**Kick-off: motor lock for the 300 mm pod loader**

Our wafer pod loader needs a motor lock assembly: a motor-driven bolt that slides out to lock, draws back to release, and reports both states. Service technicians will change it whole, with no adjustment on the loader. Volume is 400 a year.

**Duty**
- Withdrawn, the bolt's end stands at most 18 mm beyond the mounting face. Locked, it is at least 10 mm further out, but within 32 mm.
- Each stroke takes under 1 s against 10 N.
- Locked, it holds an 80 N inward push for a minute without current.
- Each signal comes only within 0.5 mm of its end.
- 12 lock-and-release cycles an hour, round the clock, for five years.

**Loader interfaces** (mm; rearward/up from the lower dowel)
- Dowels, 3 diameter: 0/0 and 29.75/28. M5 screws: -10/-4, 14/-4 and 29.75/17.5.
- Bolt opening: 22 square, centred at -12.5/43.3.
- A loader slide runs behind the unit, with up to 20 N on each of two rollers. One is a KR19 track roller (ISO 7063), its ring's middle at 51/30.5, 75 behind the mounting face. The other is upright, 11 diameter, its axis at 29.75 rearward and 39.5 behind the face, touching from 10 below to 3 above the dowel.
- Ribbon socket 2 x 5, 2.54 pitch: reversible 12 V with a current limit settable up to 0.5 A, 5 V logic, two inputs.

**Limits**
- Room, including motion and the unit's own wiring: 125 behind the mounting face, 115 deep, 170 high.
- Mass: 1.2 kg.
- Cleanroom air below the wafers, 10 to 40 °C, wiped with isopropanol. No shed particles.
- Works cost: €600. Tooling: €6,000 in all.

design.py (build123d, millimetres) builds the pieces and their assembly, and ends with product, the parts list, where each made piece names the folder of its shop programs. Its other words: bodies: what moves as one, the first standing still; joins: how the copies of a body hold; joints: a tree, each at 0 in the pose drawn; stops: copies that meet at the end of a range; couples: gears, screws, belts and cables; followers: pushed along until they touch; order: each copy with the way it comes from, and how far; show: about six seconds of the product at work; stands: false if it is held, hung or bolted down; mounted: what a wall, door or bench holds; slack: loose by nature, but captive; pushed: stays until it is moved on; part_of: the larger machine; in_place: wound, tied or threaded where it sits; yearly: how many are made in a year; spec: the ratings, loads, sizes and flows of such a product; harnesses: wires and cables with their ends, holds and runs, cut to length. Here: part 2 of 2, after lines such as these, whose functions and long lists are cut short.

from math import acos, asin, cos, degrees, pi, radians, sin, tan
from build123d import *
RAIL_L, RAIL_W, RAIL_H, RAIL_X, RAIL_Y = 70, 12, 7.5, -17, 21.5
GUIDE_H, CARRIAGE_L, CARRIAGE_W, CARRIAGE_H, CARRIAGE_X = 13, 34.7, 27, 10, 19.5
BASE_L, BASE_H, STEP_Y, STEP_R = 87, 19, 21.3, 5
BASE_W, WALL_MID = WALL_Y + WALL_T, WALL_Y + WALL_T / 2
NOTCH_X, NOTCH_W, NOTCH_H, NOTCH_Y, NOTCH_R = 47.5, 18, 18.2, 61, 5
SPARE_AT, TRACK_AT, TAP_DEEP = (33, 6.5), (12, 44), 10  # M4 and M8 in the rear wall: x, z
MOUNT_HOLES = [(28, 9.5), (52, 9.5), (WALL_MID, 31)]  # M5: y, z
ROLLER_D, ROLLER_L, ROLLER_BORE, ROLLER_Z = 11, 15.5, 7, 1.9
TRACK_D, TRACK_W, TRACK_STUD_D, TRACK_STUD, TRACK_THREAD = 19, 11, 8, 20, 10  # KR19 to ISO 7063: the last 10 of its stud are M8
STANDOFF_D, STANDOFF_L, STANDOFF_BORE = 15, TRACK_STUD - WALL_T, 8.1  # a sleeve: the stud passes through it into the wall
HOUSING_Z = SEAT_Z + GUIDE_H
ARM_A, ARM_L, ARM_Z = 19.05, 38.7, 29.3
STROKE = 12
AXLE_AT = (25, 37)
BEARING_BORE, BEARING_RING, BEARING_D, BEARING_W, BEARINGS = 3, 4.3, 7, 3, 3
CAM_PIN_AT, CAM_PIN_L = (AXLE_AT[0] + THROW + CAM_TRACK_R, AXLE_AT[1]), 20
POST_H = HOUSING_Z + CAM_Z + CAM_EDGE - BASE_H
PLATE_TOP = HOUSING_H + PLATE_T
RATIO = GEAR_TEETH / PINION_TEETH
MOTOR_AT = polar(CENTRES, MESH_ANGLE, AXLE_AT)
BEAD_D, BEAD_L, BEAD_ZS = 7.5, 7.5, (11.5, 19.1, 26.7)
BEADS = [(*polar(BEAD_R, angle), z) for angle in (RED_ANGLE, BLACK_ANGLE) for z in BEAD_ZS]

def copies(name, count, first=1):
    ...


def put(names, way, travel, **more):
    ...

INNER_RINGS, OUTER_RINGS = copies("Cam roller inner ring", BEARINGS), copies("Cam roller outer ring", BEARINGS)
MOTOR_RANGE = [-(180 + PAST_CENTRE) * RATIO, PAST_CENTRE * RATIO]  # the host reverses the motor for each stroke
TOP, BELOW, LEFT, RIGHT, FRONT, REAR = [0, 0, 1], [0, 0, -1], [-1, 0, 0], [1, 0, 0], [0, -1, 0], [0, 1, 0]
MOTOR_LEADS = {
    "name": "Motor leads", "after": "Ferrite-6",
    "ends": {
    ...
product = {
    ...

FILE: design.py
    "bodies": {
        "frame": ["Base-1"],
        "slide": ["Housing-1", "Rail-1", "Arm-1", "End plate-1", "Axle-1", "Top plate-1", "Gearhead-1", "Motor-1", "Board-1", "Host header-1",
                  "Motor header-1", "Motor plug-1", "Lead clip-1", "Clip screw-1", "Lower tie-1", "Upper tie-1",
                  *[c for name, n in [("Rail screw", 2), ("Arm screw", 2), ("End screw", 2), ("Motor screw", 4), ("Motor washer", 4), ("Sensor", 2),
                                      ("Washer", 4), ("Lock washer", 4), ("Spring washer", 7), ("Screw", 6)] for c in copies(name, n)]],
        "rotor": ["Cam-1", "Flag-1", "Gear-1", "Gear dowel-1", *copies("Insert", 3), *copies("Gear screw", 3), *copies("Spring washer", 3, 8)],
        "pinion": ["Motor shaft-1", "Pinion-1"],
        "guide roller": ["Guide roller-1", *copies("Bush", 2)],
        **{f"cam roller {n}": [ring] for n, ring in enumerate(OUTER_RINGS, 1)},
        "track roller": ["Track roller ring-1"],
        **{f"bead {n}": [f"Ferrite-{n}"] for n in range(1, len(BEADS) + 1)},
    },
    "joins": [
        *[[pin, "Base-1", "press"] for pin in ["Cam post-1", *copies("Dowel", 2)]],
        *[[part, "Cam pin-1", "press"] for part in ["Cam post-1", *INNER_RINGS]],
        *[[bush, "Guide roller-1", "press"] for bush in copies("Bush", 2)],
        *[[insert, "Cam-1", "press"] for insert in copies("Insert", 3)],  # set hot, flush with the hub: the flag bears on them
        ["Axle-1", "Housing-1", "press"], ["Gear dowel-1", "Gear-1", "press"],
        ["Pinion-1", "Motor shaft-1", "glue"],  # the flat carries the torque; retaining compound, with activator, keeps it on
        ["Track roller stud-1", "Base-1", "glue"],  # medium thread locker
        *[[part, "Board-1", "solder"] for part in ["Host header-1", "Motor header-1", *copies("Sensor", 2)]],
        ["Motor plug-1", "Motor header-1", "press"],  # its sprung contacts grip the pins, and it pulls off by hand
        ["Lower tie-1", "Gearhead-1", "tie"], ["Upper tie-1", "Motor-1", "tie"],
    ],
    "joints": [
        {"name": "lock", "type": "slide", "on": "frame", "moves": "slide", "at": [CARRIAGE_X, RAIL_Y, HOUSING_Z - RAIL_H / 2], "axis": RIGHT, "range": [0, STROKE]},
        {"name": "motor", "type": "hinge", "on": "slide", "moves": "pinion", "at": [*MOTOR_AT, HOUSING_Z + PLATE_TOP], "axis": TOP, "range": MOTOR_RANGE},
        {"name": "cam", "type": "hinge", "on": "slide", "moves": "rotor", "at": [*AXLE_AT, HOUSING_Z + ARM_Z], "axis": TOP},
        *[{"name": f"cam roller {n}", "type": "hinge", "on": "frame", "moves": f"cam roller {n}", "axis": TOP,
           "at": [*CAM_PIN_AT, BASE_H + POST_H + (n - 0.5) * BEARING_W]} for n in range(1, BEARINGS + 1)],
        {"name": "guide roller", "type": "hinge", "on": "frame", "moves": "guide roller", "at": [NOTCH_X, WALL_MID, ROLLER_Z + ROLLER_L / 2], "axis": TOP},
        {"name": "track roller", "type": "hinge", "on": "frame", "moves": "track roller", "at": [TRACK_AT[0], BASE_W + STANDOFF_L + TRACK_W / 2, TRACK_AT[1]], "axis": REAR},
        *[{"name": f"bead {n}", "type": "hinge", "on": "slide", "moves": f"bead {n}", "slack": True, "axis": TOP,
           "at": [MOTOR_AT[0] + x, MOTOR_AT[1] + y, HOUSING_Z + PLATE_TOP + z + BEAD_L / 2]} for n, (x, y, z) in enumerate(BEADS, 1)],  # loose on their leads; they also slide a little
    ],
    "stops": [{"joint": "motor", "at": end, "between": ["Cam-1", OUTER_RINGS[1]]} for end in MOTOR_RANGE],
    "couples": [{"follows": "cam", "drive": "motor", "ratio": -1 / RATIO, "between": ["Gear-1", "Pinion-1"]}],
    "followers": [{"joint": "lock", "between": ["Cam-1", OUTER_RINGS[1]], "pushed": True}],
    "harnesses": [MOTOR_LEADS],
    "order": [
        {"put": ["Base-1"]},
        put(copies("Dowel", 2), RIGHT, 15), put("Cam post-1", TOP, 25), put("Cam pin-1", TOP, 20),
        *[put(list(bearing), TOP, 15) for bearing in zip(INNER_RINGS, OUTER_RINGS)],
        {"group": "roller", "steps": [{"put": ["Guide roller-1"]}, put("Bush-1", TOP, 15), put("Bush-2", BELOW, 15)]},
        put("@roller", REAR, 20), put("Roller pin-1", BELOW, 65), put("Pin washer-1", TOP, 10), put("E-clip-1", FRONT, 15),
        {"group": "track", "steps": [{"put": ["Track roller stud-1", "Track roller ring-1"]}, put("Standoff-1", FRONT, 25)]},
        put("@track", REAR, 15),
        put(["Rail-1", "Carriage-1"], TOP, 20), put(copies("Carriage screw", 4), BELOW, 20),  # snug, and tight only after the push screws
        put(copies("Push screw", 2), FRONT, 10),
        {"group": "housing", "steps": [
            {"put": ["Housing-1"]}, put("Axle-1", TOP, 70),
            put("Arm-1", RIGHT, 10), put(copies("Lock washer", 2, 3), RIGHT, 25), put(copies("Arm screw", 2), RIGHT, 50),
            put("End plate-1", RIGHT, 10), put(copies("End screw", 2), RIGHT, 15)]},
        put("@housing", TOP, 40), put(copies("Lock washer", 2), TOP, 65), put(copies("Rail screw", 2), TOP, 75),
        {"group": "cam", "steps": [{"put": ["Cam-1"]}, put(copies("Insert", 3), TOP, 25)]},
        put("@cam", TOP, 55), put("Flag-1", TOP, 20, turn={"at": [*AXLE_AT, 0], "axis": TOP, "angle": 90}),
        {"group": "gear", "steps": [{"put": ["Gear-1"]}, put("Gear dowel-1", TOP, 25)]},
        put("@gear", TOP, 30), put(copies("Spring washer", 3, 8), TOP, 15), put(copies("Gear screw", 3), TOP, 25),
        {"group": "drive", "steps": [
            {"put": ["Gearhead-1", "Motor-1", "Motor shaft-1"]},
            put("Pinion-1", BELOW, 10), put("Top plate-1", BELOW, 15), put(copies("Motor washer", 4), BELOW, 15), put(copies("Motor screw", 4), BELOW, 15)]},
        put("@drive", TOP, 20), put(copies("Spring washer", 2, 5), TOP, 10), put(copies("Screw", 2, 5), TOP, 15),
        {"group": "board", "steps": [{"put": ["Board-1"]}, put([*copies("Sensor", 2), "Host header-1", "Motor header-1"], REAR, 10)]},
        put("@board", FRONT, 35), put(copies("Washer", 4), FRONT, 10), put(copies("Spring washer", 4), FRONT, 10), put(copies("Screw", 4), FRONT, 15),
        *[put([f"Ferrite-{n}", f"Ferrite-{n + 3}"], TOP, 45) for n in (1, 2, 3)],  # slid down the leads, whose free ends are then soldered to the motor
        {"put": ["Lower tie-1", "Upper tie-1"], "in_place": "tied"}, put("Motor plug-1", REAR, 15),
        put("Lead clip-1", TOP, 10), put("Spring washer-7", TOP, 10), put("Clip screw-1", TOP, 15),  # the clip is sprung over the hank, and its screw shuts it
    ],
    "show": [
        {"move": {"motor": -180 * RATIO}, "seconds": 2.5},
        {"move": {"track roller": 180, "guide roller": 180}, "seconds": 1},
        {"move": {"motor": 0}, "seconds": 2.5},
    ],
    "spec": {
        "volts": 12, "watts": 3.4, "range_c": [10, 40], "size": [129, 100, 146], "grams": 1070,
        "mates": [["Base-1", "M5", [BASE_L, *MOUNT_HOLES[0]], RIGHT], ["Base-1", "M4", [SPARE_AT[0], BASE_W, SPARE_AT[1]], REAR],
                  ["Host header-1", "ribbon socket 2 x 5, 2.54 pitch"]],
        "work": [{"drive": "motor", "by": "motor", "out": "lock", "travel": STROKE, "newtons": 10, "rated": 39}],
        "loads": [{"on": "End plate-1", "newtons": 100, "way": [-1, 0, 0]}],
    },
}
